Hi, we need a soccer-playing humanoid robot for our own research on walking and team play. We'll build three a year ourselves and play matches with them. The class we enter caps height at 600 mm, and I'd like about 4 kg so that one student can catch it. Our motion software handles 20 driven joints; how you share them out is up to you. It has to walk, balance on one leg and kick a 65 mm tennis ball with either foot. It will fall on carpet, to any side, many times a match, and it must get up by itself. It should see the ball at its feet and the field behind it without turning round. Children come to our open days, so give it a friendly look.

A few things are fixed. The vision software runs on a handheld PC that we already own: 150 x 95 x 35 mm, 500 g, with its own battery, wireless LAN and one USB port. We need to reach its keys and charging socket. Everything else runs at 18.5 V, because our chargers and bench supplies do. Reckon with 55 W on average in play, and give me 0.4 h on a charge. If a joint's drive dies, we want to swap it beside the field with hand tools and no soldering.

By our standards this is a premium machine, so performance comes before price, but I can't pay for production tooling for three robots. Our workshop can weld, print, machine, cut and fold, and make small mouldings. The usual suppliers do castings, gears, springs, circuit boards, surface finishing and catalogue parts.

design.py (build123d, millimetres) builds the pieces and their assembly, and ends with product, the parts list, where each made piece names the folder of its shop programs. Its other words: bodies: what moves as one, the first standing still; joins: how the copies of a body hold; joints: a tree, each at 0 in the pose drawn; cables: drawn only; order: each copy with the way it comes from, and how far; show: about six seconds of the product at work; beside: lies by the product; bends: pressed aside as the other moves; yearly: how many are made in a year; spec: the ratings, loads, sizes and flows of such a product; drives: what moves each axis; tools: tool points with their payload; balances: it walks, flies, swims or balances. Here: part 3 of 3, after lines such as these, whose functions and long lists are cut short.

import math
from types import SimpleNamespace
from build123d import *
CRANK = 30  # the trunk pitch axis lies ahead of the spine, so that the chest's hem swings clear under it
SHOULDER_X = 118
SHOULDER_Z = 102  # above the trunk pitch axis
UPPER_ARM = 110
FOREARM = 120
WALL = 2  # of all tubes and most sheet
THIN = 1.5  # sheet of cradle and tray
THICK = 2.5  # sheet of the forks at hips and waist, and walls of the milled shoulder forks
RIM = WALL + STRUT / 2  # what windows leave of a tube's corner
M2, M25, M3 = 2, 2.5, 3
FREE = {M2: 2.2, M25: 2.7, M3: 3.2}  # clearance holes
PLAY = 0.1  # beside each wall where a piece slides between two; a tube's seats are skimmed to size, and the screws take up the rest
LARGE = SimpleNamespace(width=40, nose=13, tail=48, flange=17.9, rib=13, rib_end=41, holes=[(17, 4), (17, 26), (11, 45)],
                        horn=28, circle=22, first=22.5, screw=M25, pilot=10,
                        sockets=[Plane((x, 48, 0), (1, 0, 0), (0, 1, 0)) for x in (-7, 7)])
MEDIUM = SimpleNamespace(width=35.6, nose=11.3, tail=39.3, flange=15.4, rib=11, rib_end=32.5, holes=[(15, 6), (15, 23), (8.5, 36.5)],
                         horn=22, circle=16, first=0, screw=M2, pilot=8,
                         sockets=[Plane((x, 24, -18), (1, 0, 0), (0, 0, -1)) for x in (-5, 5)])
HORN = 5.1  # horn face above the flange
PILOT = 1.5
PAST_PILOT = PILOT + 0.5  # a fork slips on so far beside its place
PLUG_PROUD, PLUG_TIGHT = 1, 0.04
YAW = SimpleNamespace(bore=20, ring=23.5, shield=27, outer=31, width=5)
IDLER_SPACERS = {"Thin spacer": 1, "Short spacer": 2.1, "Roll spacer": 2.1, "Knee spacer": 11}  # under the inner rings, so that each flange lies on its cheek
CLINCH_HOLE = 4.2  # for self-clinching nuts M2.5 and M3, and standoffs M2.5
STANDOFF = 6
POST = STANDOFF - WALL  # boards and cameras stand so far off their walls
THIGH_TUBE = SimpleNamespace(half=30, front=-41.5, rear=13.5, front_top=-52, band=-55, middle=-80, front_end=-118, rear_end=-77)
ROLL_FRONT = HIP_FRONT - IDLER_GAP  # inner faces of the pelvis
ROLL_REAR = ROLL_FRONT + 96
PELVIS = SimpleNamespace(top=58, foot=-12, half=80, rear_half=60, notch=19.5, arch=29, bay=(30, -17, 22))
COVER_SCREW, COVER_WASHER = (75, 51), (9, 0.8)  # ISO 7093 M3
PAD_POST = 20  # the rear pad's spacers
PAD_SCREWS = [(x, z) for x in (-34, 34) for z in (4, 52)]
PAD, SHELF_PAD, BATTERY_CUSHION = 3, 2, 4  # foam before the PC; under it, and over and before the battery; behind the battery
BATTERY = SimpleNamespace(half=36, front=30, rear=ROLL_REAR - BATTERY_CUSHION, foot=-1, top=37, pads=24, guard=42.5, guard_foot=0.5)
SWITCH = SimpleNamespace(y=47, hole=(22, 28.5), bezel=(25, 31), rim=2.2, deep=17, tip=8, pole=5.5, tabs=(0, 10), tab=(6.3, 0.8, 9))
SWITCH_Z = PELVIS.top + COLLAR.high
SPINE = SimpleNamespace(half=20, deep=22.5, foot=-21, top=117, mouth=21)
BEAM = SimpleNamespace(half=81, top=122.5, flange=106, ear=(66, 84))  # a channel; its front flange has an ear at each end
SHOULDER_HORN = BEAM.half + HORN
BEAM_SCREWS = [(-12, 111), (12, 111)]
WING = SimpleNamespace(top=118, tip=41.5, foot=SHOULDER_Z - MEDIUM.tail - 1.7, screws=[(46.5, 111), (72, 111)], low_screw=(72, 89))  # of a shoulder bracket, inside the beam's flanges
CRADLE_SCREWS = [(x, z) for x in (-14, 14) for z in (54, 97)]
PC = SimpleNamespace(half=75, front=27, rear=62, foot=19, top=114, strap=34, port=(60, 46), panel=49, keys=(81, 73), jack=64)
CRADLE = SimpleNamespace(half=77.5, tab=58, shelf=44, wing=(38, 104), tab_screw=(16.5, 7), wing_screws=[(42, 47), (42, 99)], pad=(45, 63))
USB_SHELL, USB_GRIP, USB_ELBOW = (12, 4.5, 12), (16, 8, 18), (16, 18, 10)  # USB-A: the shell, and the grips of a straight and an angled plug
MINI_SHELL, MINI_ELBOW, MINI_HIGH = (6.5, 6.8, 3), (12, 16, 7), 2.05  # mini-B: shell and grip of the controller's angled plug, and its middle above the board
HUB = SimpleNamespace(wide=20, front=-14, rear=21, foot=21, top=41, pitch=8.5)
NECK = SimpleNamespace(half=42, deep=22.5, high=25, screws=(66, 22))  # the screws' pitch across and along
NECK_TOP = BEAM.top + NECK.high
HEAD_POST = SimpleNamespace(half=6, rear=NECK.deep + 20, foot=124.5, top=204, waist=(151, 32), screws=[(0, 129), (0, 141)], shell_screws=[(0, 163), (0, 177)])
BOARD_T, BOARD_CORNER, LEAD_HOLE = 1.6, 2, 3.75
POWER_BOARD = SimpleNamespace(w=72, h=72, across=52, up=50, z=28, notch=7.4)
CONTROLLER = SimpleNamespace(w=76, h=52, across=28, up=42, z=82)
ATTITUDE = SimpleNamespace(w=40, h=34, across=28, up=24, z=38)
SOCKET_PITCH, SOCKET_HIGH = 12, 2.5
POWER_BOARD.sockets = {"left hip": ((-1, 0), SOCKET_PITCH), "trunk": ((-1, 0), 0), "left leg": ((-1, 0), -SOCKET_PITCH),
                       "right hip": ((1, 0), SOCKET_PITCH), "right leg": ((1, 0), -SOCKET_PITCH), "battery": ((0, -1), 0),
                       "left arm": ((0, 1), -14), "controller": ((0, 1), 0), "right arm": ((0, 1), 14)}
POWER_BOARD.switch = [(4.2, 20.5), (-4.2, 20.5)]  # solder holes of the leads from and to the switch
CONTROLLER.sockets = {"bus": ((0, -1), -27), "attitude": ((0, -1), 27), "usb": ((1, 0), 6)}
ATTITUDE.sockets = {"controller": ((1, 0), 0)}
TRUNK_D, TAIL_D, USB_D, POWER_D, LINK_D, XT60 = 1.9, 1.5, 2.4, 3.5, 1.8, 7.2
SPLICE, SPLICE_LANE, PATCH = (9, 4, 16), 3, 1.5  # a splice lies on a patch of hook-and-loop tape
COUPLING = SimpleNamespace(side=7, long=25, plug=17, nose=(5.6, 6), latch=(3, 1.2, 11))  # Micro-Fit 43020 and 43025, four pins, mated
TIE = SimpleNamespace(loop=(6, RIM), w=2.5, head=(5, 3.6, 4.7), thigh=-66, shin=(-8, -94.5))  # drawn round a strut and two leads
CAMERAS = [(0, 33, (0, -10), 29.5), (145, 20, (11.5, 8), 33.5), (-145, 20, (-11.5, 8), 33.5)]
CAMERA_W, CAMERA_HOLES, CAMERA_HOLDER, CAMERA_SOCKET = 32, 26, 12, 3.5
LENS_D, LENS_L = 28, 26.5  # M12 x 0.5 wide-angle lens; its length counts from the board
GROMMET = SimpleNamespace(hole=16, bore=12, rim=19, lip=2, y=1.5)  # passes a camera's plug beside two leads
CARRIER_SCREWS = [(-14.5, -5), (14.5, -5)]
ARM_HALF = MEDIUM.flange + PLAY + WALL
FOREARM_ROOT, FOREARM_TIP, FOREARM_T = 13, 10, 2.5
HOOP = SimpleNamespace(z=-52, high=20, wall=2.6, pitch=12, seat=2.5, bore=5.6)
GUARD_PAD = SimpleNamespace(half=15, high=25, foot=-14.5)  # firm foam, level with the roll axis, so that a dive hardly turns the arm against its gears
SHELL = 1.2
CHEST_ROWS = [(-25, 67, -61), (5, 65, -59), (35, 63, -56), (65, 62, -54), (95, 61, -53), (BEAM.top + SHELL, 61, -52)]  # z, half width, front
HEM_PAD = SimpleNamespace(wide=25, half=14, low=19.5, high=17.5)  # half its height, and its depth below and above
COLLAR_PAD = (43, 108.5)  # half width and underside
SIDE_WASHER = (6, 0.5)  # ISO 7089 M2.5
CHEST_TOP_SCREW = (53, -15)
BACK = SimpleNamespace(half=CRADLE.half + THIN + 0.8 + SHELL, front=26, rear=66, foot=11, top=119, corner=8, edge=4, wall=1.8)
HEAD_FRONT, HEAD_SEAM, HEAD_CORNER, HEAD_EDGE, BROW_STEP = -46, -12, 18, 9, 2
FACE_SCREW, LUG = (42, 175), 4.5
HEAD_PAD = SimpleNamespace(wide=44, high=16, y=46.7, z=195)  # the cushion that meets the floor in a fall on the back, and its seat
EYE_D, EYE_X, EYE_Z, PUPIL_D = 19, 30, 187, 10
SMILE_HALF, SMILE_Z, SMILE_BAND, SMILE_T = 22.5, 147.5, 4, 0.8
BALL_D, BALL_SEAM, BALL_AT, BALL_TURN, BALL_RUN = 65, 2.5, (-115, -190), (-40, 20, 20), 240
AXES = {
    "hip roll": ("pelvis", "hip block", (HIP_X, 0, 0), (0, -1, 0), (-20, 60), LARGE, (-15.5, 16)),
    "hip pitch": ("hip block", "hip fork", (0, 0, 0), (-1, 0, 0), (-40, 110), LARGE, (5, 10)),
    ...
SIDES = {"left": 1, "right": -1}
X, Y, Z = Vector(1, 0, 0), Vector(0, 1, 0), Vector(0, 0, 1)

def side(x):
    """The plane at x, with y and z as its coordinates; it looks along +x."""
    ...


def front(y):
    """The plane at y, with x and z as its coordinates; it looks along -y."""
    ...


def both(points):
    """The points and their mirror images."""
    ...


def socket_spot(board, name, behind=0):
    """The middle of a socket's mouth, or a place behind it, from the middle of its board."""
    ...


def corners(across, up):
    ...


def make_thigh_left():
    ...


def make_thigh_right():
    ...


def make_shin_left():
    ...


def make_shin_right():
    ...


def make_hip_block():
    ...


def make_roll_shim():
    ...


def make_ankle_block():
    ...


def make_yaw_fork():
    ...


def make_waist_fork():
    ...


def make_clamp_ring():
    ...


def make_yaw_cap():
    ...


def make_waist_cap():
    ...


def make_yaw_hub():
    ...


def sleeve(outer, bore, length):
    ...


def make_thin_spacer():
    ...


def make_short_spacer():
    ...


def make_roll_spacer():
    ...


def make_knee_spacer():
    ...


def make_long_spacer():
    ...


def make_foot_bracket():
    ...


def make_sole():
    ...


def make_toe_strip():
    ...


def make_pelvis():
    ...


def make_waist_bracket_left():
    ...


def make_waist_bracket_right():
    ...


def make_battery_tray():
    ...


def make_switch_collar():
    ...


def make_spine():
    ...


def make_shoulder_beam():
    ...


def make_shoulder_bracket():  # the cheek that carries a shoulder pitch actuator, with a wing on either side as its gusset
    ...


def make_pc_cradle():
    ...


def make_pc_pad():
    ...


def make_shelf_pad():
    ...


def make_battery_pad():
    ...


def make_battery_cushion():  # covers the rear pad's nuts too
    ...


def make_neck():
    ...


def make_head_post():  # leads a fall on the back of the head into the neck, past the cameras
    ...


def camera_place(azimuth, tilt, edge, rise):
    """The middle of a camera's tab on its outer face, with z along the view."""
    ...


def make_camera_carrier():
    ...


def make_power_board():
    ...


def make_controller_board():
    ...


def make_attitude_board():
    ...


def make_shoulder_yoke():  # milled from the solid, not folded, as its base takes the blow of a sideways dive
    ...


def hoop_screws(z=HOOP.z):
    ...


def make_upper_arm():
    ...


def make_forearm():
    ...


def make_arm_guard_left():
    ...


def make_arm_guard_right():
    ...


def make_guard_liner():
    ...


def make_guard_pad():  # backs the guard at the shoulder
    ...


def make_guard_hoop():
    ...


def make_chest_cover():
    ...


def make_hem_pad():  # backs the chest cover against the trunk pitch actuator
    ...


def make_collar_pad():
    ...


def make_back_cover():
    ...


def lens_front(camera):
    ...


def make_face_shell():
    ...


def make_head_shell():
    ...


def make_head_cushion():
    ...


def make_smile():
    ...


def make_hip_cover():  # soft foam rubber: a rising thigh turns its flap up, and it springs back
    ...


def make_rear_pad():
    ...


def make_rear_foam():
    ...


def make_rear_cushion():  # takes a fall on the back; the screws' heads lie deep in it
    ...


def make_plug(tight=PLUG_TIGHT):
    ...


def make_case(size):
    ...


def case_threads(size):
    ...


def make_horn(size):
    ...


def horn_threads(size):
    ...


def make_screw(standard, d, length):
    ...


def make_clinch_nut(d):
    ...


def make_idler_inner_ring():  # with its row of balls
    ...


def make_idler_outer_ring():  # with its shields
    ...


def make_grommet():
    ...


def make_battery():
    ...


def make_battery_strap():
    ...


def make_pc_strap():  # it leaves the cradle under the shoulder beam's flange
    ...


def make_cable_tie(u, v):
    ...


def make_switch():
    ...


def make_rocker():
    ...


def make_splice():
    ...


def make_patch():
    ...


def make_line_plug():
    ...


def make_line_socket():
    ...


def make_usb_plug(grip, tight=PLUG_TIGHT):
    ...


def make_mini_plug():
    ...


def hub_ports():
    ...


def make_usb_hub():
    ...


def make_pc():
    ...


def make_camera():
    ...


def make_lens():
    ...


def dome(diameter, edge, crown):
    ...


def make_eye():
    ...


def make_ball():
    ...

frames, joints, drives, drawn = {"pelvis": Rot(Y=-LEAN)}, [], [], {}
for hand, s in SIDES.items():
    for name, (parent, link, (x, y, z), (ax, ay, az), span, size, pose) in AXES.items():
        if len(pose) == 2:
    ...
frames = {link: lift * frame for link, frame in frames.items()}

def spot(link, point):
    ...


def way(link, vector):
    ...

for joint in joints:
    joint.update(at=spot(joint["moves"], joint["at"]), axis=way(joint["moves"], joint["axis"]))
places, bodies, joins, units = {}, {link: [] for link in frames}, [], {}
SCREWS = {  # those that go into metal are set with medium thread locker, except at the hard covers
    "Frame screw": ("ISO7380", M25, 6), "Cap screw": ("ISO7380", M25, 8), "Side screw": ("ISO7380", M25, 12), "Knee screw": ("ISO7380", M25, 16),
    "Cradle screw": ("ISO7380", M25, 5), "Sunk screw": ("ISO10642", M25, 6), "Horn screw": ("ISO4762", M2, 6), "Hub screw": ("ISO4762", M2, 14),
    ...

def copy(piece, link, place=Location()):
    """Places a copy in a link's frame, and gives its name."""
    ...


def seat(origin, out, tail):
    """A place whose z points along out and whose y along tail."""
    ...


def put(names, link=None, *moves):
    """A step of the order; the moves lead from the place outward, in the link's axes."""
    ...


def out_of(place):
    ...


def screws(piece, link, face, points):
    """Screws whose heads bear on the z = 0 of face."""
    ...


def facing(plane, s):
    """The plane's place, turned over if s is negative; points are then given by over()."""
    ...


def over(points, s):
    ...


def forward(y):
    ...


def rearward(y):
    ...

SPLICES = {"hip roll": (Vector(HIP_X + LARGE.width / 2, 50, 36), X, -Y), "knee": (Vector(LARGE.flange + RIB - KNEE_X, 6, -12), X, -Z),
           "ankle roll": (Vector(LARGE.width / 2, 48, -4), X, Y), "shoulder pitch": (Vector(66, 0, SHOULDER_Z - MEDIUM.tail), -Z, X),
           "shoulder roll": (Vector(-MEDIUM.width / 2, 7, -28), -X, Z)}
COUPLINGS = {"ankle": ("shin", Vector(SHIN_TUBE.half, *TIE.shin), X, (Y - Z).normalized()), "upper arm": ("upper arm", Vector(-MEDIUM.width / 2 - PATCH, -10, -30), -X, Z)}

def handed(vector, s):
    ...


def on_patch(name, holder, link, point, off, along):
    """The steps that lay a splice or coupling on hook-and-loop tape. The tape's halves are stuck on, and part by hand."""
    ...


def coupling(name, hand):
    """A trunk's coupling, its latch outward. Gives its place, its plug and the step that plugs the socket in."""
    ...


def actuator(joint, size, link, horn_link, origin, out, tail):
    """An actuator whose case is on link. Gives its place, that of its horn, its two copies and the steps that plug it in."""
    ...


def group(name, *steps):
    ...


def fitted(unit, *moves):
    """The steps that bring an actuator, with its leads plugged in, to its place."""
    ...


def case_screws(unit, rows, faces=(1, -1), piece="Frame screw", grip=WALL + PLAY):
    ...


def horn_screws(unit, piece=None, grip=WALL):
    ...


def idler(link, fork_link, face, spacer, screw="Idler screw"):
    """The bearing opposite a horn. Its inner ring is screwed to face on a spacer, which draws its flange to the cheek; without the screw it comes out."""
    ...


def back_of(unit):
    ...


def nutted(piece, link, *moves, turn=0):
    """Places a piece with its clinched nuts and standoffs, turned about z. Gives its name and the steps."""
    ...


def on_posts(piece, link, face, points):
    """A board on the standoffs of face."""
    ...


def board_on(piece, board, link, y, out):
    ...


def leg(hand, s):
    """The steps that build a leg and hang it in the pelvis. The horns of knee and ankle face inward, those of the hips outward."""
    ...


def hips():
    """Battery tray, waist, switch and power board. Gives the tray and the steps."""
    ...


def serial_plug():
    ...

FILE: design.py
def chest():
    """Spine, shoulders, boards, neck, cameras and PC, built aside and set in the waist fork."""
    link, back = "chest", SPINE.deep + THIN
    pitch = actuator("trunk pitch", LARGE, link, "waist", (0, -CRANK, 0), X, Y)
    steps = [*nutted("Spine", link)[1], *fitted(pitch, -Y * 50), *case_screws(pitch, (1, 2))]
    _, beam = nutted("Shoulder beam", link)
    for hand, s in SIDES.items():
        unit = actuator(f"{hand} shoulder pitch", MEDIUM, link, f"{hand} shoulder", (s * (BEAM.half - MEDIUM.flange), 0, SHOULDER_Z), s * X, -Z)
        bracket = [*nutted("Shoulder bracket", link, turn=0 if s > 0 else 180)[1], *fitted(unit, -s * X * 45), *case_screws(unit, (0, 1, 2), (1,), grip=WALL)]
        beam += [group(f"{hand} bracket", *bracket), put(f"@{hand} bracket", link, -Z * 45)]
    flanges = {s: facing(front(-s * (SPINE.deep + PLAY + WALL)), s) for s in (-1, 1)}
    beam += [screws("Frame screw", link, flanges[1], both([*WING.screws, WING.low_screw])), screws("Frame screw", link, flanges[-1], both(WING.screws))]
    steps += [group("shoulders", *beam), put("@shoulders", link, Z * 60), *[screws("Frame screw", link, flange, BEAM_SCREWS) for flange in flanges.values()],
              *board_on("Controller board", CONTROLLER, link, -SPINE.deep, -Y), *board_on("Attitude board", ATTITUDE, link, -SPINE.deep, -Y),
              *nutted("Neck", link, Z * 10)[1], screws("Frame screw", link, Pos(0, 0, BEAM.top + WALL), corners(*NECK.screws)),
              group("carrier", *nutted("Camera carrier", link)[1], put(copy("Grommet", link, Pos(0, GROMMET.y, NECK_TOP)), link, Z * 8)), put("@carrier", link, Z * 10),
              screws("Frame screw", link, Pos(0, 0, NECK_TOP + WALL), CARRIER_SCREWS)]
    for camera in CAMERAS:
        steps += on_posts("Camera", link, camera_place(*camera), corners(CAMERA_HOLES, CAMERA_HOLES))
        board = lens_front(camera) * Pos(0, 0, -LENS_L)
        steps.append(put([copy("Lens", link, board), copy("Lens glass", link, board * Pos(0, 0, LENS_L - 3))], link, out_of(board) * 12))
    steps += [*nutted("Head post", link, Y * 20)[1], screws("Frame screw", link, rearward(NECK.deep + WALL), HEAD_POST.screws)]
    (cradle, cradle_steps), pc = nutted("PC cradle", link, Y * 20), copy("PC", link)
    pads = [copy("PC pad", link, seat((s * CRADLE.pad[0], back, CRADLE.pad[1]), Y, Z)) for s in (-1, 1)]
    rests = [copy("Shelf pad", link, Pos(s * PC.strap, 45, PC.foot - SHELF_PAD)) for s in (-1, 1)]
    hub, elbow = copy("USB hub", link), copy("Angled USB plug", link, Pos(*PC.port, PC.foot) * Rot(Y=180))
    plugs = [copy("USB plug", link, port) for port in hub_ports()]
    straps = [copy("PC strap", link, side(s * PC.strap).location) for s in (-1, 1)]
    joins.extend([pad, cradle, "glue"] for pad in pads + rests)
    joins.append([hub, "Spine-1", "glue"])  # on foam tape
    joins.extend([[elbow, pc, "press"], *[[plug, hub, "press"] for plug in plugs]])  # held by the sockets' springs
    joins.extend([strap, held, "tie"] for strap in straps for held in (pc, cradle))  # straps close by hook and loop
    steps += [*cradle_steps, screws("Cradle screw", link, rearward(back), [*CRADLE_SCREWS, *both([WING.low_screw])]), put(pads, link, Y * 45), put(rests, link, Y * 40),
              put(pc, link, Y * 55), {"put": straps, "in_place": "wound"}, put(elbow, link, -Z * 15),
              group("hub", put(hub), put(plugs, link, Z * 14)), put("@hub", link, X * 5, -Z * 90),
              put(copy("Mini USB plug", link, serial_plug()), link, X * 8, -Y * 20)]
    return [group("chest", *steps), put("@chest", "waist", -X * PAST_PILOT, Z * 45), horn_screws(pitch, grip=THICK), *idler(link, "waist", back_of(pitch), "Short spacer")]


def upper_covers():
    link, c, flank = "chest", CRADLE, CHEST_ROWS[1][1] + 0.5
    pads = [copy("Hem pad", link, side(-HEM_PAD.wide / 2).location * Pos(-CRANK - LARGE.nose, 0)), copy("Collar pad", link, Pos(0, 0, COLLAR_PAD[1]))]
    head, cushion = copy("Head shell", link), copy("Head cushion", link, rearward(HEAD_PAD.y) * Pos(0, HEAD_PAD.z))
    joins.extend([[pads[0], units["trunk pitch"].pair[0], "glue"], [pads[1], "Shoulder beam-1", "glue"], [cushion, head, "glue"]])
    steps = [put(copy("Back cover", link), link, Y * 45),
             *[screws("Cradle screw", link, facing(side(s * BACK.half), s), over(c.wing_screws, s)) for s in (-1, 1)], put(pads, link, -Y * 20),
             put(copy("Chest cover", link), link, -Y * 80), screws("Frame screw", link, Pos(0, 0, BEAM.top + SHELL), both([CHEST_TOP_SCREW])),
             *[put(copy("Side washer", link, facing(side(s * flank), s) * Pos(*over([c.tab_screw], s)[0])), link, s * X * 5) for s in (-1, 1)],
             *[screws("Side screw", link, facing(side(s * (flank + SIDE_WASHER[1])), s), over([c.tab_screw], s)) for s in (-1, 1)],
             put(head, link, Z * 70), screws("Cap screw", link, rearward(HEAD_PAD.y), HEAD_POST.shell_screws), put(cushion, link, Y * 10)]
    face, skin = copy("Face shell", link), forward(HEAD_FRONT)
    steps += [put(face, link, -Y * 35), screws("Face screw", link, forward(HEAD_SEAM - 3), both([FACE_SCREW]))]
    smile = copy("Smile", link, skin * Pos(0, SMILE_Z))
    joins.append([smile, face, "glue"])
    steps.append(put(smile, link, -Y * 30))
    for s in (-1, 1):
        eye = [copy("Eye", link, skin * Pos(s * EYE_X, EYE_Z)), copy("Pupil", link, skin * Pos(s * EYE_X, EYE_Z - 2, 1.5))]
        joins.append([eye[0], face, "glue"])
        steps.append(put(eye, link, -Y * 20))
    return steps


def arm(hand, s):
    shoulder, upper, fore = f"{hand} shoulder", f"{hand} upper arm", f"{hand} forearm"
    yoke = copy("Shoulder yoke", shoulder, seat((s * (SHOULDER_HORN - SHOULDER_X), 0, 0), s * X, -s * Z))
    roll = actuator(f"{hand} shoulder roll", MEDIUM, upper, shoulder, (0, 0, 0), -Y, -Z)
    elbow = actuator(f"{hand} elbow", MEDIUM, upper, fore, (0, 0, -UPPER_ARM), s * X, Z)
    frame = [*nutted("Upper arm", upper)[1], *fitted(roll, Z * 45), *case_screws(roll, (0, 2)), *fitted(elbow, -Z * 45), *case_screws(elbow, (0, 2))]
    _, plug, plugging = coupling("upper arm", hand)
    point, off, along = (handed(v, s) for v in COUPLINGS["upper arm"][1:])
    frame += on_patch(plug, roll.pair[0], upper, point - off * PATCH, off, along)
    guard, liner = copy(f"Arm guard {hand}", upper), copy("Guard liner", upper, Rot(Z=0 if s > 0 else 180))
    hoop = copy("Guard hoop", upper, Pos(0, 0, HOOP.z) * Rot(Y=0 if s > 0 else 180))
    pad = copy("Guard pad", upper, Pos(0, 0, GUARD_PAD.foot) * Rot(Z=0 if s > 0 else 180))
    joins.extend([[liner, guard, "glue"], [hoop, guard, "glue"], [pad, roll.pair[0], "glue"]])
    return [put(yoke, shoulder, s * X * 10), horn_screws(units[f"{hand} shoulder pitch"], grip=THICK),
            group(upper, *frame), put(f"@{upper}", shoulder, Y * (PILOT + 0.2), s * X * 40), horn_screws(roll, grip=THICK), *idler(upper, shoulder, back_of(roll), "Short spacer"), plugging,
            put(copy("Forearm", fore, seat((s * (MEDIUM.flange + HORN), 0, 0), s * X, -Z)), upper, s * X * 10), horn_screws(elbow, grip=FOREARM_T), put(pad, upper, s * X * 10),
            group(f"{hand} guard", put(guard), put(hoop, upper, Z * 90), put(liner, upper, Z * 65)), put(f"@{hand} guard", upper, s * X * 55),
            screws("Frame screw", upper, rearward(ARM_HALF + HOOP.seat), hoop_screws())]


def cable_ties():
    """The long leads are tied beside the joints that they cross, so that no plug takes their pull; the ankles' are tied by their couplings."""
    t, out, ties, steps = THIGH_TUBE, TIE.loop[0] / 2, [], []
    for hand, s in SIDES.items():
        for holder, link, place in (("Pelvis", "pelvis", seat((s * (PELVIS.bay[0] - RIM / 2), 0, PELVIS.top - WALL + out), Y, s * X)),
                                    ("Spine", "chest", Pos(s * (SPINE.half - RIM + out), RIM / 2 - SPINE.deep, ATTITUDE.z)),
                                    (f"Thigh {hand}", f"{hand} thigh", Pos(s * (t.half - RIM + out), t.rear - RIM / 2, TIE.thigh))):
            ties.append(copy("Cable tie", link, place))
            joins.append([ties[-1], f"{holder}-1", "tie"])
        shin, (place, plug, plugging) = f"{hand} shin", coupling("ankle", hand)
        tie = copy("Coupling tie", shin, place * Pos(0, WALL / 2, COUPLING.long / 4) * Rot(Z=-90 * s))
        joins.extend([tie, held, "tie"] for held in (plug, f"Shin {hand}-1"))
        steps += [put(plug, shin, s * X * 10), {"put": [tie], "in_place": "tied"}, plugging]
    return [{"put": ties, "in_place": "tied"}, *steps]


def lower_covers(pelvis, tray):
    link, rear, wall = "pelvis", ROLL_REAR + WALL, ROLL_FRONT - WALL
    battery, strap = copy("Battery", link), copy("Battery strap", link, forward((BATTERY.front + BATTERY.rear) / 2))
    pad, foam = copy("Rear pad", link), copy("Rear foam", link)
    rests = [copy("Shelf pad", link, Pos(s * BATTERY.pads, (BATTERY.front + BATTERY.rear) / 2, BATTERY.top - SHELF_PAD)) for s in (-1, 1)]
    cushions = [copy(piece, link, seat((0, y, (BATTERY.foot + BATTERY.top - SHELF_PAD) / 2), Y, Z)) for piece, y in (("Battery pad", BATTERY.front), ("Battery cushion", BATTERY.rear))]
    bumpers = [copy("Rear cushion", link, rearward(rear + PAD_POST + WALL) * Pos(x, POWER_BOARD.z)) for x, _ in PAD_SCREWS[::2]]
    joins.extend([[strap, battery, "tie"], [strap, tray, "tie"], *[[soft, pad, "glue"] for soft in (foam, *bumpers)],
                  *[[rest, tray, "glue"] for rest in (*rests, cushions[0])], [cushions[1], pelvis, "glue"]])
    ear = wall - IDLER_SPACERS["Short spacer"]  # the washers are screwed down on spacers, and squeeze the foam to their height
    return [put(rests, link, -Z * 55), *[put(cushion, link, s * Y * 5, -Z * 55) for cushion, s in zip(cushions, (1, -1))], put(battery, link, -Z * 55, Y * 60), {"put": [strap], "in_place": "wound"},
            put([copy("Pad spacer", link, rearward(rear) * Pos(*p)) for p in PAD_SCREWS], link, Y * 25),
            group("rear pad", put(pad), put(foam, link, -Y * 20), put(bumpers, link, Y * 10)), put("@rear pad", link, Y * 25),
            screws("Pad screw", link, rearward(rear + PAD_POST + WALL), PAD_SCREWS),
            put(copy("Hip cover", link), link, -Y * 60),
            *[put([copy(piece, link, forward(y) * Pos(*p)) for p in both([COVER_SCREW])], link, -Y * 10) for piece, y in (("Short spacer", wall), ("Cover washer", ear))],
            screws("Hip cover screw", link, forward(ear - COVER_WASHER[1]), both([COVER_SCREW]))]


pelvis, order = nutted("Pelvis", "pelvis")
tray, hip_steps = hips()
order += [*hip_steps, *leg("left", 1), *leg("right", -1), *chest(), *cable_ties(), *upper_covers(), *arm("left", 1), *arm("right", -1), *lower_covers(pelvis, tray)]
frames["ball"], bodies["ball"] = Pos(*BALL_AT, BALL_D / 2), []
ball = copy("Ball", "ball", Rot(*BALL_TURN))
joints.append({"name": "ball", "type": "slide", "on": "pelvis", "moves": "ball", "at": spot("ball", (0, 0, 0)), "axis": [0, -1, 0], "range": [0, BALL_RUN], "loose": True})
order.append(put(ball, "ball", -Y * 50))


# Wiring

def outlet(link, place):
    """Where a lead leaves a plug or terminal, along its z."""
    return link, place.position, out_of(place)


def on_actuator(joint):
    return outlet(units[joint].link, units[joint].socket * Pos(0, 0, PLUG_PROUD))


def on_splice(hand, name, end, lane):
    """End 1 lies along the splice's way, end -1 against it; three leads lie side by side."""
    (point, off, along), s = SPLICES[name], SIDES[hand]
    point = point + off * (PATCH + SPLICE[1] / 2) + along * end * SPLICE[2] / 2 + off.cross(along) * lane * SPLICE_LANE
    return units[f"{hand} {name}"].link, handed(point, s), handed(along * end, s)


def on_coupling(hand, name, end):
    """End -1 is the socket, on the side of the supply; end 1 is the plug."""
    (link, point, off, along), s = COUPLINGS[name], SIDES[hand]
    return f"{hand} {link}", handed(point + off * COUPLING.side / 2 + along * end * COUPLING.long / 2, s), handed(along * end, s)


def on_tab(pole, row, out, high):
    """A place on a tab of the switch, so far above its end; row 0 is the front one."""
    return "pelvis", Vector(pole, SWITCH.y + SWITCH.tabs[row], SWITCH_Z - SWITCH.deep - SWITCH.tab[2] + high), out.normalized()


def on_board(board, name):
    return outlet(board.link, board.face * Plane((*socket_spot(board, name), POST + BOARD_T + SOCKET_HIGH), z_dir=(*board.sockets[name][0], 0)).location)


def on_hub(k):
    return outlet("chest", hub_ports()[k] * Pos(0, 0, USB_GRIP[2]))


def lead(route, first, last, hand="left", d=TAIL_D, finish="black rubber"):
    """A cable between two ends, along its way in ROUTES if it has one."""
    s, points = SIDES[hand], ROUTES.get(route, {})
    between = [(link if link in frames else f"{hand} {link}", (s * x, y, z)) for link, run in points.items() for x, y, z in run]
    return {"d": d, "finish": finish, "through": [[first[0], spot(*first[:2]), way(first[0], first[2])],
                                                  *[[link, spot(link, point)] for link, point in between],
                                                  [last[0], spot(*last[:2]), way(last[0], -last[2])]]}


# The way of each lead, by what it feeds: points on the links that it passes, for the left side
ROUTES = {
    "hip": {"pelvis": [(45, 78.5, 40), (67, 79, 39), (79, 74, 38), (81, 70, 38)]},
    "hip roll": {"pelvis": [(79, 35, 45), (74, 38, 56), (68, 45, 56)]},
    "hip pitch": {"pelvis": [(82, 26, 45), (81, 23, 62), (63, 18, 77), (58, 10, 72)], "hip block": [(0, 7, 53)]},
    "hip yaw": {"pelvis": [(88, 29, 32), (98, 6, 28), (91, -12, 2)], "hip block": [(32, -4, -22)],
                "thigh": [(31, 9, -52), (31.1, 10.7, -62), (31.1, 10.7, -70), (30, 3, -85), (19, -8, -93), (12, -16, -95)]},
    "leg": {"pelvis": [(45, 78.5, 16), (75, 76, 12), (89, 61, 31), (94, 29, 32), (96, 5, 13)], "hip block": [(36, 2, -17)],
            "thigh": [(31, 17, -46), (31.1, 12.6, -62), (31.1, 12.6, -70), (33, 12, -83), (23, -1, -93)], "shin": [(16, 10, 15), (18.5, 5, 6)]},
    "knee": {"shin": [(19, 2, -35), (15.5, -3.5, -49.5), (7.5, -8, -55), (-0.5, -8, -55.5)]},
    "ankle": {"shin": [(22, 8, -29), (28, 4, -41), (30, -10, -58), (29, -20, -73)]},
    "ankle splice": {"shin": [(29, 6, -106.5), (30.5, 9.5, -112)], "ankle block": [(28, 9.5, -6.5), (21.5, 24.5, -14.5)]},
    "ankle pitch": {"ankle block": [(21, 61.5, 1.5), (21.5, 56, 17.5), (21.5, 38.5, 34), (20, 31, 48), (10.5, 18, 56.5), (2.5, 9.5, 55.5)]},
    "ankle roll": {"ankle block": [(21, 64, 1), (21, 59.5, 17.5), (21.5, 48.5, 42.5), (21, 46, 50.5), (12.5, 43, 56)]},
    "arm": {"pelvis": [(14, 78.5, 73), (17, 73, 83), (25, 40, 77), (28, 16, 61), (28, 4, 59.3), (28, -4, 59.3), (35, -17, 63)],
            "chest": [(53, 8, -22), (60, -17, -10), (45, -38, -1), (23, -30, 21), (21.1, -20.6, 34), (21.1, -20.6, 42), (23, -21, 53), (40, -16, 60), (45, -9, 62)]},
    "shoulder pitch": {"chest": [(45, 2, 57), (33, 1, 66), (39, -4, 77)]},

    "upper arm": {"chest": [(84, 2, 56), (90, 2, 50), (93, 2, 13)], "upper arm": [(-25, -9.5, -87.5), (-23, -7.5, -59.5)]},
    "upper arm splice": {"upper arm": [(-22.6, -8, -12.5), (-22, -3, -10.5), (-21.5, 2, -12.7)]},
    "shoulder roll": {"upper arm": [(-22, 12, -15), (-19.5, 18, -12.5), (-6, 23, -22.5)]},
    "elbow": {"upper arm": [(-23, 8, -49), (-30, 3, -67), (-28, 2, -83)]},
    "trunk yaw": {"pelvis": [(45, 78.5, 28), (53, 76, 37), (52, 71, 59), (35, 54, 72), (14, 24, 68), (5, 7, 56), (3, -1, 41), (2, -15, 14), (3, -35, -2), (5, -55, 0)]},
    "trunk pitch": {"chest": [(-45, 3, 58), (-33, 13, 41), (-29, 18, 19), (-23, 29, 5), (-7, 32, -5)]},
    "controller": {"pelvis": [(0, 78.5, 73), (-8, 73, 86), (-22, 44, 82), (-27, 17, 66), (-28, 4, 61.3), (-28, -4, 61.3), (-33, -17, 67)],
                   "chest": [(-51, 12, -19), (-64, -14, -11), (-44, -43, 3), (-27, -37, 28)]},
    "attitude": {"chest": [(28, -31, 47), (25, -31, 40)]},
    "serial": {"chest": [(48, -26, 68), (49, -18, 67), (44, -9, 72), (34, -7, 70)]},
    "camera 1": {"chest": [(0, -17, 178), (0, -4, 171), (0, 1, 153), (3, 0, 135), (11, -1, 115), (18, -1, 103), (27, -1, 84)]},
    "camera 2": {"chest": [(13, 11, 182), (7, 4, 177), (3, 0, 159), (4, 3, 138), (11, 8, 116), (19, 12, 100), (27, 15, 81)]},
    "camera 3": {"chest": [(-13, 10, 182), (-8, 4, 177), (-3, -1, 162), (1, 2, 130), (8, 5, 113), (19, 7, 96), (27, 8, 79)]},
    "hub": {"chest": [(48, 11, 31), (56, 9.5, 26), (59.5, 14.5, 19), (60, 23, 16)]},
    "battery": {"pelvis": [(3.6, 53.5, -18), (3.6, 57.3, -27.5), (3.6, 66.5, -31.5), (3.6, 75.7, -27.5), (3.6, 79.5, -18)]},
    "from switch": {"pelvis": [(0, 57, 46.3)]},
}

# Supply rails
#   battery rail   5S lithium-polymer pack, 17 to 21 V, 58 A at most: XT60 plug, reached from below, a 40 A fuse on the power board, and then
#                  the rocker switch. Its 4 mm2 leads are soldered to the tabs and sleeved; its two 30 A poles are linked, and open the only way
#                  to the drives and the controller
#   actuator rail  battery rail through the step-down stage, which holds it to 18.5 V and is fully on below that: 3 A on average, 20 A with all
#                  drives at rated torque, 31 A in a rise from a squat, 49 A for a moment if all stall
#   logic rail     actuator rail through a 0.5 A resettable fuse and the controller's regulator: 5 V, about 0.06 A
#   PC             its own battery, charged through the back cover; its USB port gives the hub 5 V and 0.4 A, 0.1 A for each camera
# Each actuator holds its driver, motor and potentiometer. It draws about 1 A at its rated torque, and 2.9 A (large) or 1.9 A (medium)
# in a stall, until its overload cut-out acts. No current passes through an actuator to the next: a four-wire trunk (ground, rail, RS-485 A
# and B; 0.75 mm2 silicone, 12 A) runs from a Micro-Fit socket (10.5 A) with its own fuse to the splices, and each actuator has its own
# tail (0.35 mm2) and 3 A plug:
#   left and right hip   hip roll, hip pitch, hip yaw                           7.7 A in a stall, fuse 10 A
#   left and right leg   knee, ankle pitch, ankle roll                          8.7 A, fuse 10 A
#   left arm             shoulder pitch, shoulder roll, elbow                   5.7 A, fuse 7 A
#   right arm            shoulder pitch, shoulder roll, elbow, and trunk pitch  8.6 A, fuse 10 A
#   trunk                trunk yaw, on a tail alone                             1.9 A, fuse 3 A
# A latched coupling parts the trunk to each ankle and to each arm, and the splices lift off their patches, so no limb or actuator is soldered in.
# An eighth lead takes the logic rail and RS-485 to the controller, whose converter reads the attitude board's four signals
# through a six-wire lead. The controller and the three cameras reach the PC through the USB hub. There are no brakes.
# Each lead that crosses a joint hangs there in a loop between two ties, splices or latched plugs. Its free length, and what it needs when taut at the
# ends of the ranges: hip pitch 105 and 92; hip yaw 134 and 123; leg 203 and 182 at the hip, 80 and 67 at the knee; ankle 74 and 64;
# arm 149 and 131, and controller 176 and 153, at the waist; upper arm 166 and 140. The ankles' tails are taped flat to their actuators
TRUNKS = {"hip": ("hip roll", -1, 0), "leg": ("knee", -1, 0), "arm": ("shoulder pitch", -1, -1)}  # from the board to a splice
PARTED = {"ankle": (("knee", 1, 1), ("ankle roll", -1, 0)), "upper arm": (("shoulder pitch", 1, 0), ("shoulder roll", 1, -1))}  # from a splice through a coupling to a splice
TAILS = {"hip roll": ("hip roll", 1, -1), "hip pitch": ("hip roll", 1, 0), "hip yaw": ("hip roll", 1, 1), "knee": ("knee", 1, -1),  # splice, end and lane
         "ankle pitch": ("ankle roll", 1, 1), "ankle roll": ("ankle roll", 1, -1),
         "shoulder pitch": ("shoulder pitch", -1, 0), "shoulder roll": ("shoulder roll", 1, 1), "elbow": ("shoulder roll", -1, 1)}
cables = []
for hand in SIDES:
    cables += [lead(name, on_board(POWER_BOARD, f"{hand} {name}"), on_splice(hand, *last), hand, TRUNK_D) for name, last in TRUNKS.items()]
    for name, (first, last) in PARTED.items():
        cables += [lead(name, on_splice(hand, *first), on_coupling(hand, name, -1), hand, TRUNK_D),
                   lead(f"{name} splice", on_coupling(hand, name, 1), on_splice(hand, *last), hand, TRUNK_D)]
    cables += [lead(name, on_splice(hand, *first), on_actuator(f"{hand} {name}"), hand) for name, first in TAILS.items()]
cables += [
    lead("trunk yaw", on_board(POWER_BOARD, "trunk"), on_actuator("trunk yaw")),
    lead("trunk pitch", on_splice("right", "shoulder pitch", -1, 1), on_actuator("trunk pitch")),
    lead("controller", on_board(POWER_BOARD, "controller"), on_board(CONTROLLER, "bus")),
    lead("attitude", on_board(CONTROLLER, "attitude"), on_board(ATTITUDE, "controller")),
    lead("serial", outlet("chest", serial_plug() * Pos(MINI_ELBOW[0] / 2, MINI_ELBOW[0] / 2 - MINI_ELBOW[1]) * Rot(X=90)), on_hub(3), d=USB_D),
    *[lead(f"camera {k + 1}", outlet("chest", camera_place(*camera) * Pos(0, 0, POST - CAMERA_SOCKET) * Rot(Y=180)), on_hub(port), d=USB_D)
      for k, (camera, port) in enumerate(zip(CAMERAS, (2, 0, 1)))],
    lead("hub", ("chest", Vector(SPINE.half + HUB.wide, HUB.rear - 9, (HUB.foot + HUB.top) / 2), X),
         ("chest", Vector(PC.port[0], PC.port[1] + USB_GRIP[1] / 2 - USB_ELBOW[1], PC.foot - USB_ELBOW[2] / 2), -Y), d=USB_D),
]
for k, ((hand, s), colour) in enumerate(zip(SIDES.items(), ("red rubber", "black rubber"))):
    link, mouth, out = on_board(POWER_BOARD, "battery")
    pad, edge = outlet("pelvis", POWER_BOARD.face * Pos(*POWER_BOARD.switch[k], POST) * Rot(Y=180)), SWITCH.pole - SWITCH.tab[0] / 2
    name, tab = (("from switch", on_tab(edge + 2, 0, Y - X / 2, 3)), ("to switch", on_tab(SWITCH.pole, 1, Y, 3)))[k]
    cables += [lead("battery", ("pelvis", Vector(s * XT60 / 2, BATTERY.rear - 10, BATTERY.foot), -Z), (link, mouth + s * X * XT60 / 2, out), hand, POWER_D, colour),
               lead(name, tab, pad, d=POWER_D, finish="red rubber"),
               lead("link", on_tab(edge, k, -X, 7), on_tab(-edge, k, X, 7), d=LINK_D, finish="copper")]  # the two poles work side by side


def copies(piece, solid):
    return [place * solid for place in places[piece]]


def fasteners(piece):
    return copies(piece, make_screw(*SCREWS[piece]))


if __name__ == "__main__":
    assembly = Compound(children=[
        *copies("Pelvis", make_pelvis()),  # Pelvis
        *copies("Hip block", make_hip_block()),  # Hip block
        *copies("Roll shim", make_roll_shim()),  # Roll shim
        *copies("Yaw fork", make_yaw_fork()),  # Yaw fork
        *copies("Waist fork", make_waist_fork()),  # Waist fork
        *copies("Yaw hub", make_yaw_hub()),  # Yaw hub
        *copies("Yaw cap", make_yaw_cap()),  # Yaw cap
        *copies("Waist cap", make_waist_cap()),  # Waist cap
        *copies("Clamp ring", make_clamp_ring()),  # Clamp ring
        *copies("Thigh left", make_thigh_left()),  # Thigh left
        *copies("Thigh right", make_thigh_right()),  # Thigh right
        *copies("Shin left", make_shin_left()),  # Shin left
        *copies("Shin right", make_shin_right()),  # Shin right
        *copies("Ankle block", make_ankle_block()),  # Ankle block
        *copies("Foot bracket", make_foot_bracket()),  # Foot bracket
        *copies("Sole", make_sole()),  # Sole
        *copies("Toe strip", make_toe_strip()),  # Toe strip
        *copies("Thin spacer", make_thin_spacer()),  # Thin spacer
        *copies("Short spacer", make_short_spacer()),  # Short spacer
        *copies("Roll spacer", make_roll_spacer()),  # Roll spacer
        *copies("Knee spacer", make_knee_spacer()),  # Knee spacer
        *copies("Long spacer", make_long_spacer()),  # Long spacer
        *copies("Waist bracket left", make_waist_bracket_left()),  # Waist bracket left
        *copies("Waist bracket right", make_waist_bracket_right()),  # Waist bracket right
        *copies("Battery tray", make_battery_tray()),  # Battery tray
        *copies("Switch collar", make_switch_collar()),  # Switch collar
        *copies("Spine", make_spine()),  # Spine
        *copies("Shoulder beam", make_shoulder_beam()),  # Shoulder beam
        *copies("Shoulder bracket", make_shoulder_bracket()),  # Shoulder bracket
        *copies("PC cradle", make_pc_cradle()),  # PC cradle
        *copies("PC pad", make_pc_pad()),  # PC pad
        *copies("Shelf pad", make_shelf_pad()),  # Shelf pad
        *copies("Battery pad", make_battery_pad()),  # Battery pad
        *copies("Battery cushion", make_battery_cushion()),  # Battery cushion
        *copies("Neck", make_neck()),  # Neck
        *copies("Head post", make_head_post()),  # Head post
        *copies("Camera carrier", make_camera_carrier()),  # Camera carrier
        *copies("Power board", make_power_board()),  # Power board
        *copies("Controller board", make_controller_board()),  # Controller board
        *copies("Attitude board", make_attitude_board()),  # Attitude board
        *copies("Shoulder yoke", make_shoulder_yoke()),  # Shoulder yoke
        *copies("Upper arm", make_upper_arm()),  # Upper arm
        *copies("Forearm", make_forearm()),  # Forearm
        *copies("Arm guard left", make_arm_guard_left()),  # Arm guard left
        *copies("Arm guard right", make_arm_guard_right()),  # Arm guard right
        *copies("Guard liner", make_guard_liner()),  # Guard liner
        *copies("Guard pad", make_guard_pad()),  # Guard pad
        *copies("Guard hoop", make_guard_hoop()),  # Guard hoop
        *copies("Chest cover", make_chest_cover()),  # Chest cover
        *copies("Hem pad", make_hem_pad()),  # Hem pad
        *copies("Collar pad", make_collar_pad()),  # Collar pad
        *copies("Back cover", make_back_cover()),  # Back cover
        *copies("Face shell", make_face_shell()),  # Face shell
        *copies("Head shell", make_head_shell()),  # Head shell
        *copies("Head cushion", make_head_cushion()),  # Head cushion
        *copies("Smile", make_smile()),  # Smile
        *copies("Hip cover", make_hip_cover()),  # Hip cover
        *copies("Rear pad", make_rear_pad()),  # Rear pad
        *copies("Rear foam", make_rear_foam()),  # Rear foam
        *copies("Rear cushion", make_rear_cushion()),  # Rear cushion
        *copies("Large actuator", make_case(LARGE)),  # Large actuator
        *copies("Large horn", make_horn(LARGE)),  # Large horn
        *copies("Medium actuator", make_case(MEDIUM)),  # Medium actuator
        *copies("Medium horn", make_horn(MEDIUM)),  # Medium horn
        *copies("Bus plug", make_plug()),  # Bus plug
        *copies("Splice", make_splice()),  # Splice
        *copies("Patch", make_patch()),  # Patch
        *copies("Line plug", make_line_plug()),  # Line plug
        *copies("Line socket", make_line_socket()),  # Line socket
        *copies("Idler inner ring", make_idler_inner_ring()),  # Idler inner ring
        *copies("Idler outer ring", make_idler_outer_ring()),  # Idler outer ring
        *copies("Yaw inner ring", sleeve(YAW.ring, YAW.bore, YAW.width)),  # Yaw inner ring
        *copies("Yaw outer ring", sleeve(YAW.outer, YAW.shield, YAW.width)),  # Yaw outer ring
        *copies("Clinch nut", make_clinch_nut(M3)),  # Clinch nut
        *copies("Frame nut", make_clinch_nut(M25)),  # Frame nut
        *copies("Standoff", sleeve(CLINCH_HOLE, M25, STANDOFF)),  # Standoff
        *copies("Cable tie", make_cable_tie(*TIE.loop)),  # Cable tie
        *copies("Coupling tie", make_cable_tie(COUPLING.side + WALL, COUPLING.side)),  # Coupling tie
        *copies("Grommet", make_grommet()),  # Grommet
        *copies("Battery", make_battery()),  # Battery
        *copies("Battery strap", make_battery_strap()),  # Battery strap
        *copies("Power switch", make_switch()),  # Power switch
        *copies("Switch rocker", make_rocker()),  # Switch rocker
        *copies("PC", make_pc()),  # PC
        *copies("PC strap", make_pc_strap()),  # PC strap
        *copies("USB hub", make_usb_hub()),  # USB hub
        *copies("USB plug", make_usb_plug(USB_GRIP)),  # USB plug
        *copies("Angled USB plug", make_usb_plug(USB_ELBOW)),  # Angled USB plug
        *copies("Mini USB plug", make_mini_plug()),  # Mini USB plug
        *copies("Camera", make_camera()),  # Camera
        *copies("Lens", make_lens()),  # Lens
        *copies("Lens glass", dome(LENS_D - 6, 1, 4.5)),  # Lens glass
        *copies("Eye", make_eye()),  # Eye
        *copies("Pupil", dome(PUPIL_D, 0.5, 1.6)),  # Pupil
        *copies("Pad spacer", sleeve(6, FREE[M3], PAD_POST)),  # Pad spacer
        *copies("Cover washer", sleeve(COVER_WASHER[0], FREE[M3], COVER_WASHER[1])),  # Cover washer
        *copies("Side washer", sleeve(SIDE_WASHER[0], FREE[M25], SIDE_WASHER[1])),  # Side washer
        *copies("Ball", make_ball()),  # Ball
        *fasteners("Frame screw"),  # Frame screw
        *fasteners("Cap screw"),  # Cap screw
        *fasteners("Side screw"),  # Side screw
        *fasteners("Knee screw"),  # Knee screw
        *fasteners("Cradle screw"),  # Cradle screw
        *fasteners("Sunk screw"),  # Sunk screw
        *fasteners("Horn screw"),  # Horn screw
        *fasteners("Hub screw"),  # Hub screw
        *fasteners("Idler screw"),  # Idler screw
        *fasteners("Roll idler screw"),  # Roll idler screw
        *fasteners("Knee idler screw"),  # Knee idler screw
        *fasteners("Pad screw"),  # Pad screw
        *fasteners("Hip cover screw"),  # Hip cover screw
        *fasteners("Face screw"),  # Face screw
    ])


def made(piece, material, finish, **more):
    return {piece: {"folder": piece.lower().replace(" ", "_"), "material": material, "finish": finish, **more}}


def bought(piece, name, material, finish, grams, **more):
    return {piece: {"bought": name, "material": material, "finish": finish, "grams": grams, **more}}


EXTRUDED, SHEET, ANODISED, BLACK = "aluminium 6061-T6", "aluminium 5052-H32", "black anodised", "#262628 plastic"
RX64 = "smart servo actuator Dynamixel RX-64, coreless motor, spur gears 200:1, potentiometer, RS-485, 18.5 V, 6.3 N m"
RX28 = "smart servo actuator Dynamixel RX-28, coreless motor, spur gears 193:1, potentiometer, RS-485, 18.5 V, 3.7 N m"
ROCKER, OPTIC, WIGGLE = "rocker switch 31 x 25, two poles, on-off, 30 A a pole, 250 V AC or 24 V DC", "wide-angle lens M12 x 0.5, 28 across", "craft eye 19 mm"
F623, RAU2005 = "flanged ball bearing F623ZZ, 3 x 10 x 4", "slim crossed roller bearing RAU2005, 20 x 31 x 5"
pieces = {}
for entry in [
    *[made(piece, EXTRUDED, ANODISED) for piece in ("Pelvis", "Hip block", "Thigh left", "Thigh right", "Shin left", "Shin right", "Ankle block", "Spine", "Neck", "Head post", "Upper arm", "Yaw cap", "Waist cap")],
    *[made(piece, EXTRUDED, "aluminium") for piece in ("Yaw hub", "Long spacer", *IDLER_SPACERS)],
    *[made(piece, SHEET, ANODISED) for piece in ("Yaw fork", "Waist fork", "Foot bracket", "Waist bracket left", "Waist bracket right", "Battery tray", "Shoulder beam", "PC cradle", "Camera carrier",
                                                 "Shoulder bracket", "Roll shim", "Clamp ring")],
    made("Shoulder yoke", "aluminium 7075-T6", "aluminium"),
    made("Forearm", "aluminium 7075-T6", "aluminium"),
    *[made(piece, "ABS", BLACK) for piece in ("Toe strip", "Chest cover", "Back cover", "Face shell", "Head shell", "Guard hoop", "Switch collar", "Rear pad", "Arm guard left", "Arm guard right")],
    *[made(piece, "foam", BLACK) for piece in ("Hip cover", "Rear cushion", "Head cushion", "Hem pad", "Collar pad", "Guard pad")],
    made("Smile", "ABS", "white plastic"),
    made("Sole", "aluminium 7075-T6", ANODISED),
    *[made(piece, "foam", "#cfc8a8 plastic") for piece in ("Guard liner", "Rear foam", "PC pad", "Shelf pad", "Battery pad", "Battery cushion")],
    *[made(piece, "FR4", "green plastic") for piece in ("Power board", "Controller board", "Attitude board")],
    bought("Large actuator", RX64, "PA6-GF30", "#1b1b1d plastic", 108, threads=case_threads(LARGE)),
    bought("Large horn", RX64, "aluminium", "aluminium", 8, threads=horn_threads(LARGE)),
    bought("Medium actuator", RX28, "PA6-GF30", "#1b1b1d plastic", 67, threads=case_threads(MEDIUM)),
    bought("Medium horn", RX28, "aluminium", "aluminium", 5, threads=horn_threads(MEDIUM)),
    bought("Bus plug", "bus lead plug Molex 5264, 4 pins, keyed, 3 A", "PA6", "white plastic", 0.4),
    bought("Splice", "soldered splice of the bus harness in a glue-lined sleeve, 12 A", "PVC", "black plastic", 1),
    bought("Patch", "hook-and-loop tape, self-adhesive, both halves, 9 x 16", "fabric", "black fabric", 0.1),
    bought("Line plug", "in-line plug Molex Micro-Fit 43020-0400, 4 pins, keyed, 10.5 A", "PA6", "black plastic", 1.2),
    bought("Line socket", "in-line socket Molex Micro-Fit 43025-0400, 4 pins, keyed and latched, 10.5 A", "PA6", "black plastic", 1),
    bought("USB plug", "USB-A plug, moulded on a 2.4 mm cable", "PVC", "black plastic", 4),
    bought("Angled USB plug", "USB-A plug, angled, moulded on the hub's cable", "PVC", "black plastic", 4),
    bought("Mini USB plug", "USB plug, mini-B, angled, moulded on a 2.4 mm cable", "PVC", "black plastic", 2),
    bought("USB hub", "USB 2.0 hub, four ports, bus-powered, 5 V 0.5 A, with its cable", "ABS", "black plastic", 14),
    bought("PC", "handheld PC 1.3 GHz with own battery, wireless LAN and one USB port, 150 x 95 x 35", "PC-ABS", "dark grey plastic", 500),
    bought("Camera", "USB board camera 752 x 480, 5 V 0.5 W, with M12 lens holder", "FR4", "dark green plastic", 12,
         threads=[{"male": False, "d": 12, "pitch": 0.5, "from": [0, 0, BOARD_T + CAMERA_HOLDER], "to": [0, 0, BOARD_T + 3]}]),
    bought("Lens", OPTIC, "aluminium", "aluminium", 9, threads=[{"male": True, "d": 12, "pitch": 0.5, "from": [0, 0, CAMERA_HOLDER], "to": [0, 0, 5]}]),
    bought("Lens glass", OPTIC, "glass", "#0c1410 plastic", 3),
    bought("Battery", "lithium-polymer battery pack 5S, 18.5 V 1.3 Ah 45 C, with protection board and thermistor, XT60 lead", "aluminium", "blue plastic", 185),
    bought("Battery strap", "hook-and-loop strap 14 x 250", "fabric", "black fabric", 2),
    bought("PC strap", "hook-and-loop strap 14 x 300", "fabric", "black fabric", 2.5),
    bought("Power switch", ROCKER, "PA6", "black plastic", 11),
    bought("Switch rocker", ROCKER, "PC", "black plastic", 3.5),
    bought("Grommet", "rubber grommet for a 16 mm hole, 16 x 12, 2 mm panel", "rubber", "black rubber", 1, flexible=True),
    *[bought(piece, "cable tie 2.5 x 100, nylon, 80 N", "PA6", "black plastic", 0.3, flexible=True) for piece in ("Cable tie", "Coupling tie")],
    bought("Pad spacer", "aluminium round spacer M3 x 20, plain, outside 6", "aluminium", "aluminium", 1.1),
    bought("Cover washer", "large or penny washer ISO7093 M3, 9 x 0.8, zinc steel", "steel", "zinc steel", 0.35),
    *[bought(f"Idler {ring} ring", F623, "bearing steel 100Cr6", "steel", grams) for ring, grams in (("inner", 0.5), ("outer", 1.3))],
    *[bought(f"Yaw {ring} ring", RAU2005, "bearing steel 100Cr6", "steel", grams) for ring, grams in (("inner", 6), ("outer", 9))],
    bought("Eye", WIGGLE, "PS", "white plastic", 0.5),
    bought("Pupil", WIGGLE, "PS", "black plastic", 0.1),
    bought("Ball", "tennis ball, orange, 65 mm", "rubber", "#ff9a0a plastic", 58, prop=True),
    {"Clinch nut": {"bought": "CLINCH M3"}, "Frame nut": {"bought": "CLINCH M2.5"}, "Standoff": {"bought": f"STANDOFF M2.5x{STANDOFF}"}, "Side washer": {"bought": "ISO7089 M2.5"}},
    {piece: {"bought": f"{standard} {'M' * (standard != 'TAPPING')}{d}x{length}"} for piece, (standard, d, length) in SCREWS.items()},
]:
    pieces.update(entry)


def stance(seconds, ball_run, left_leg, right_leg, trunk, left_arm, right_arm):
    angles = [*left_leg, *trunk, *left_arm, *right_leg, *right_arm]
    return {"move": {**{name: angle - drawn[name] for name, angle in zip(drawn, angles)}, "ball": ball_run}, "seconds": seconds}


STAND = [pose[0] for *_, pose in AXES.values()][:6]
PLANT, LIFTED, AT_EASE = (15.5, 13, 0, 24, 11, -14), (-15.5, 29, 0, 50, 21, 14), (0, 8, 30)
show = [
    stance(0.8, 0, STAND, (15, -12, 0, 95, 45, -13.5), (14, 8), (-50, 12, 20), (55, 12, 50)),
    stance(0.3, 0, STAND, (15, 28, 0, 72, 40, -13.5), (2, 4), (0, 12, 35), (10, 12, 35)),
    stance(0.2, 0, STAND, (15, 30, 0, 28.5, -1.5, -13.5), (-6, 0), (25, 14, 45), (-15, 14, 30)),
    stance(0.4, 130, STAND, (15, 33, 0, 2, -22, -13.5), (-16, -6), (60, 18, 60), (-45, 18, 20)),
    stance(0.6, 210, STAND, (20, 32, 12, 62, 30, -18.5), (-4, 2), (20, 10, 40), (-10, 10, 30)),
    stance(0.4, BALL_RUN, STAND, PLANT, (0, 3), AT_EASE, AT_EASE),
    stance(0.3, BALL_RUN, LIFTED, PLANT, (10, 8), (-20, 10, 25), (25, 10, 50)),
    stance(0.4, BALL_RUN, (8, 30, 20, 80, 50, -12), PLANT, (20, 12), (-35, 10, 25), (45, 10, 70)),
    stance(0.4, BALL_RUN, LIFTED, PLANT, (10, 8), (0, 15, 55), (35, 15, 75)),
    stance(0.3, BALL_RUN, STAND, PLANT, (0, 3), (30, 20, 80), (30, 20, 80)),
    stance(0.7, BALL_RUN, STAND, PLANT, (-25, -12), (165, 25, 20), (165, 25, 20)),
    stance(0.5, BALL_RUN, STAND, PLANT, (25, -12), (140, 60, 90), (140, 60, 90)),
    stance(0.7, BALL_RUN, STAND, PLANT, (0, 40), (20, 15, 20), (20, 15, 20)),
    stance(0.6, BALL_RUN, STAND, PLANT, (0, 3), AT_EASE, AT_EASE),
]

product = {
    "name": "Soccer-playing humanoid robot",
    "yearly": 3,
    "pieces": pieces,
    "bodies": bodies,
    "joins": joins,
    "joints": joints,
    "bends": [["Hip cover-1", f"Thigh {hand}-1"] for hand in SIDES],
    "drives": drives,
    "tools": [{"on": f"Forearm-{k + 1}", "at": spot(f"{hand} forearm", (s * (MEDIUM.flange + HORN + 1), 0, 1 - FOREARM)), "payload_kg": 0} for k, (hand, s) in enumerate(SIDES.items())],
    "balances": True,
    "beside": [ball],
    "cables": cables,
    "order": order,
    "show": show,
    "spec": {"grams": 4000, "volts": 18.5, "watts": 55, "run_hours": 0.4},
}
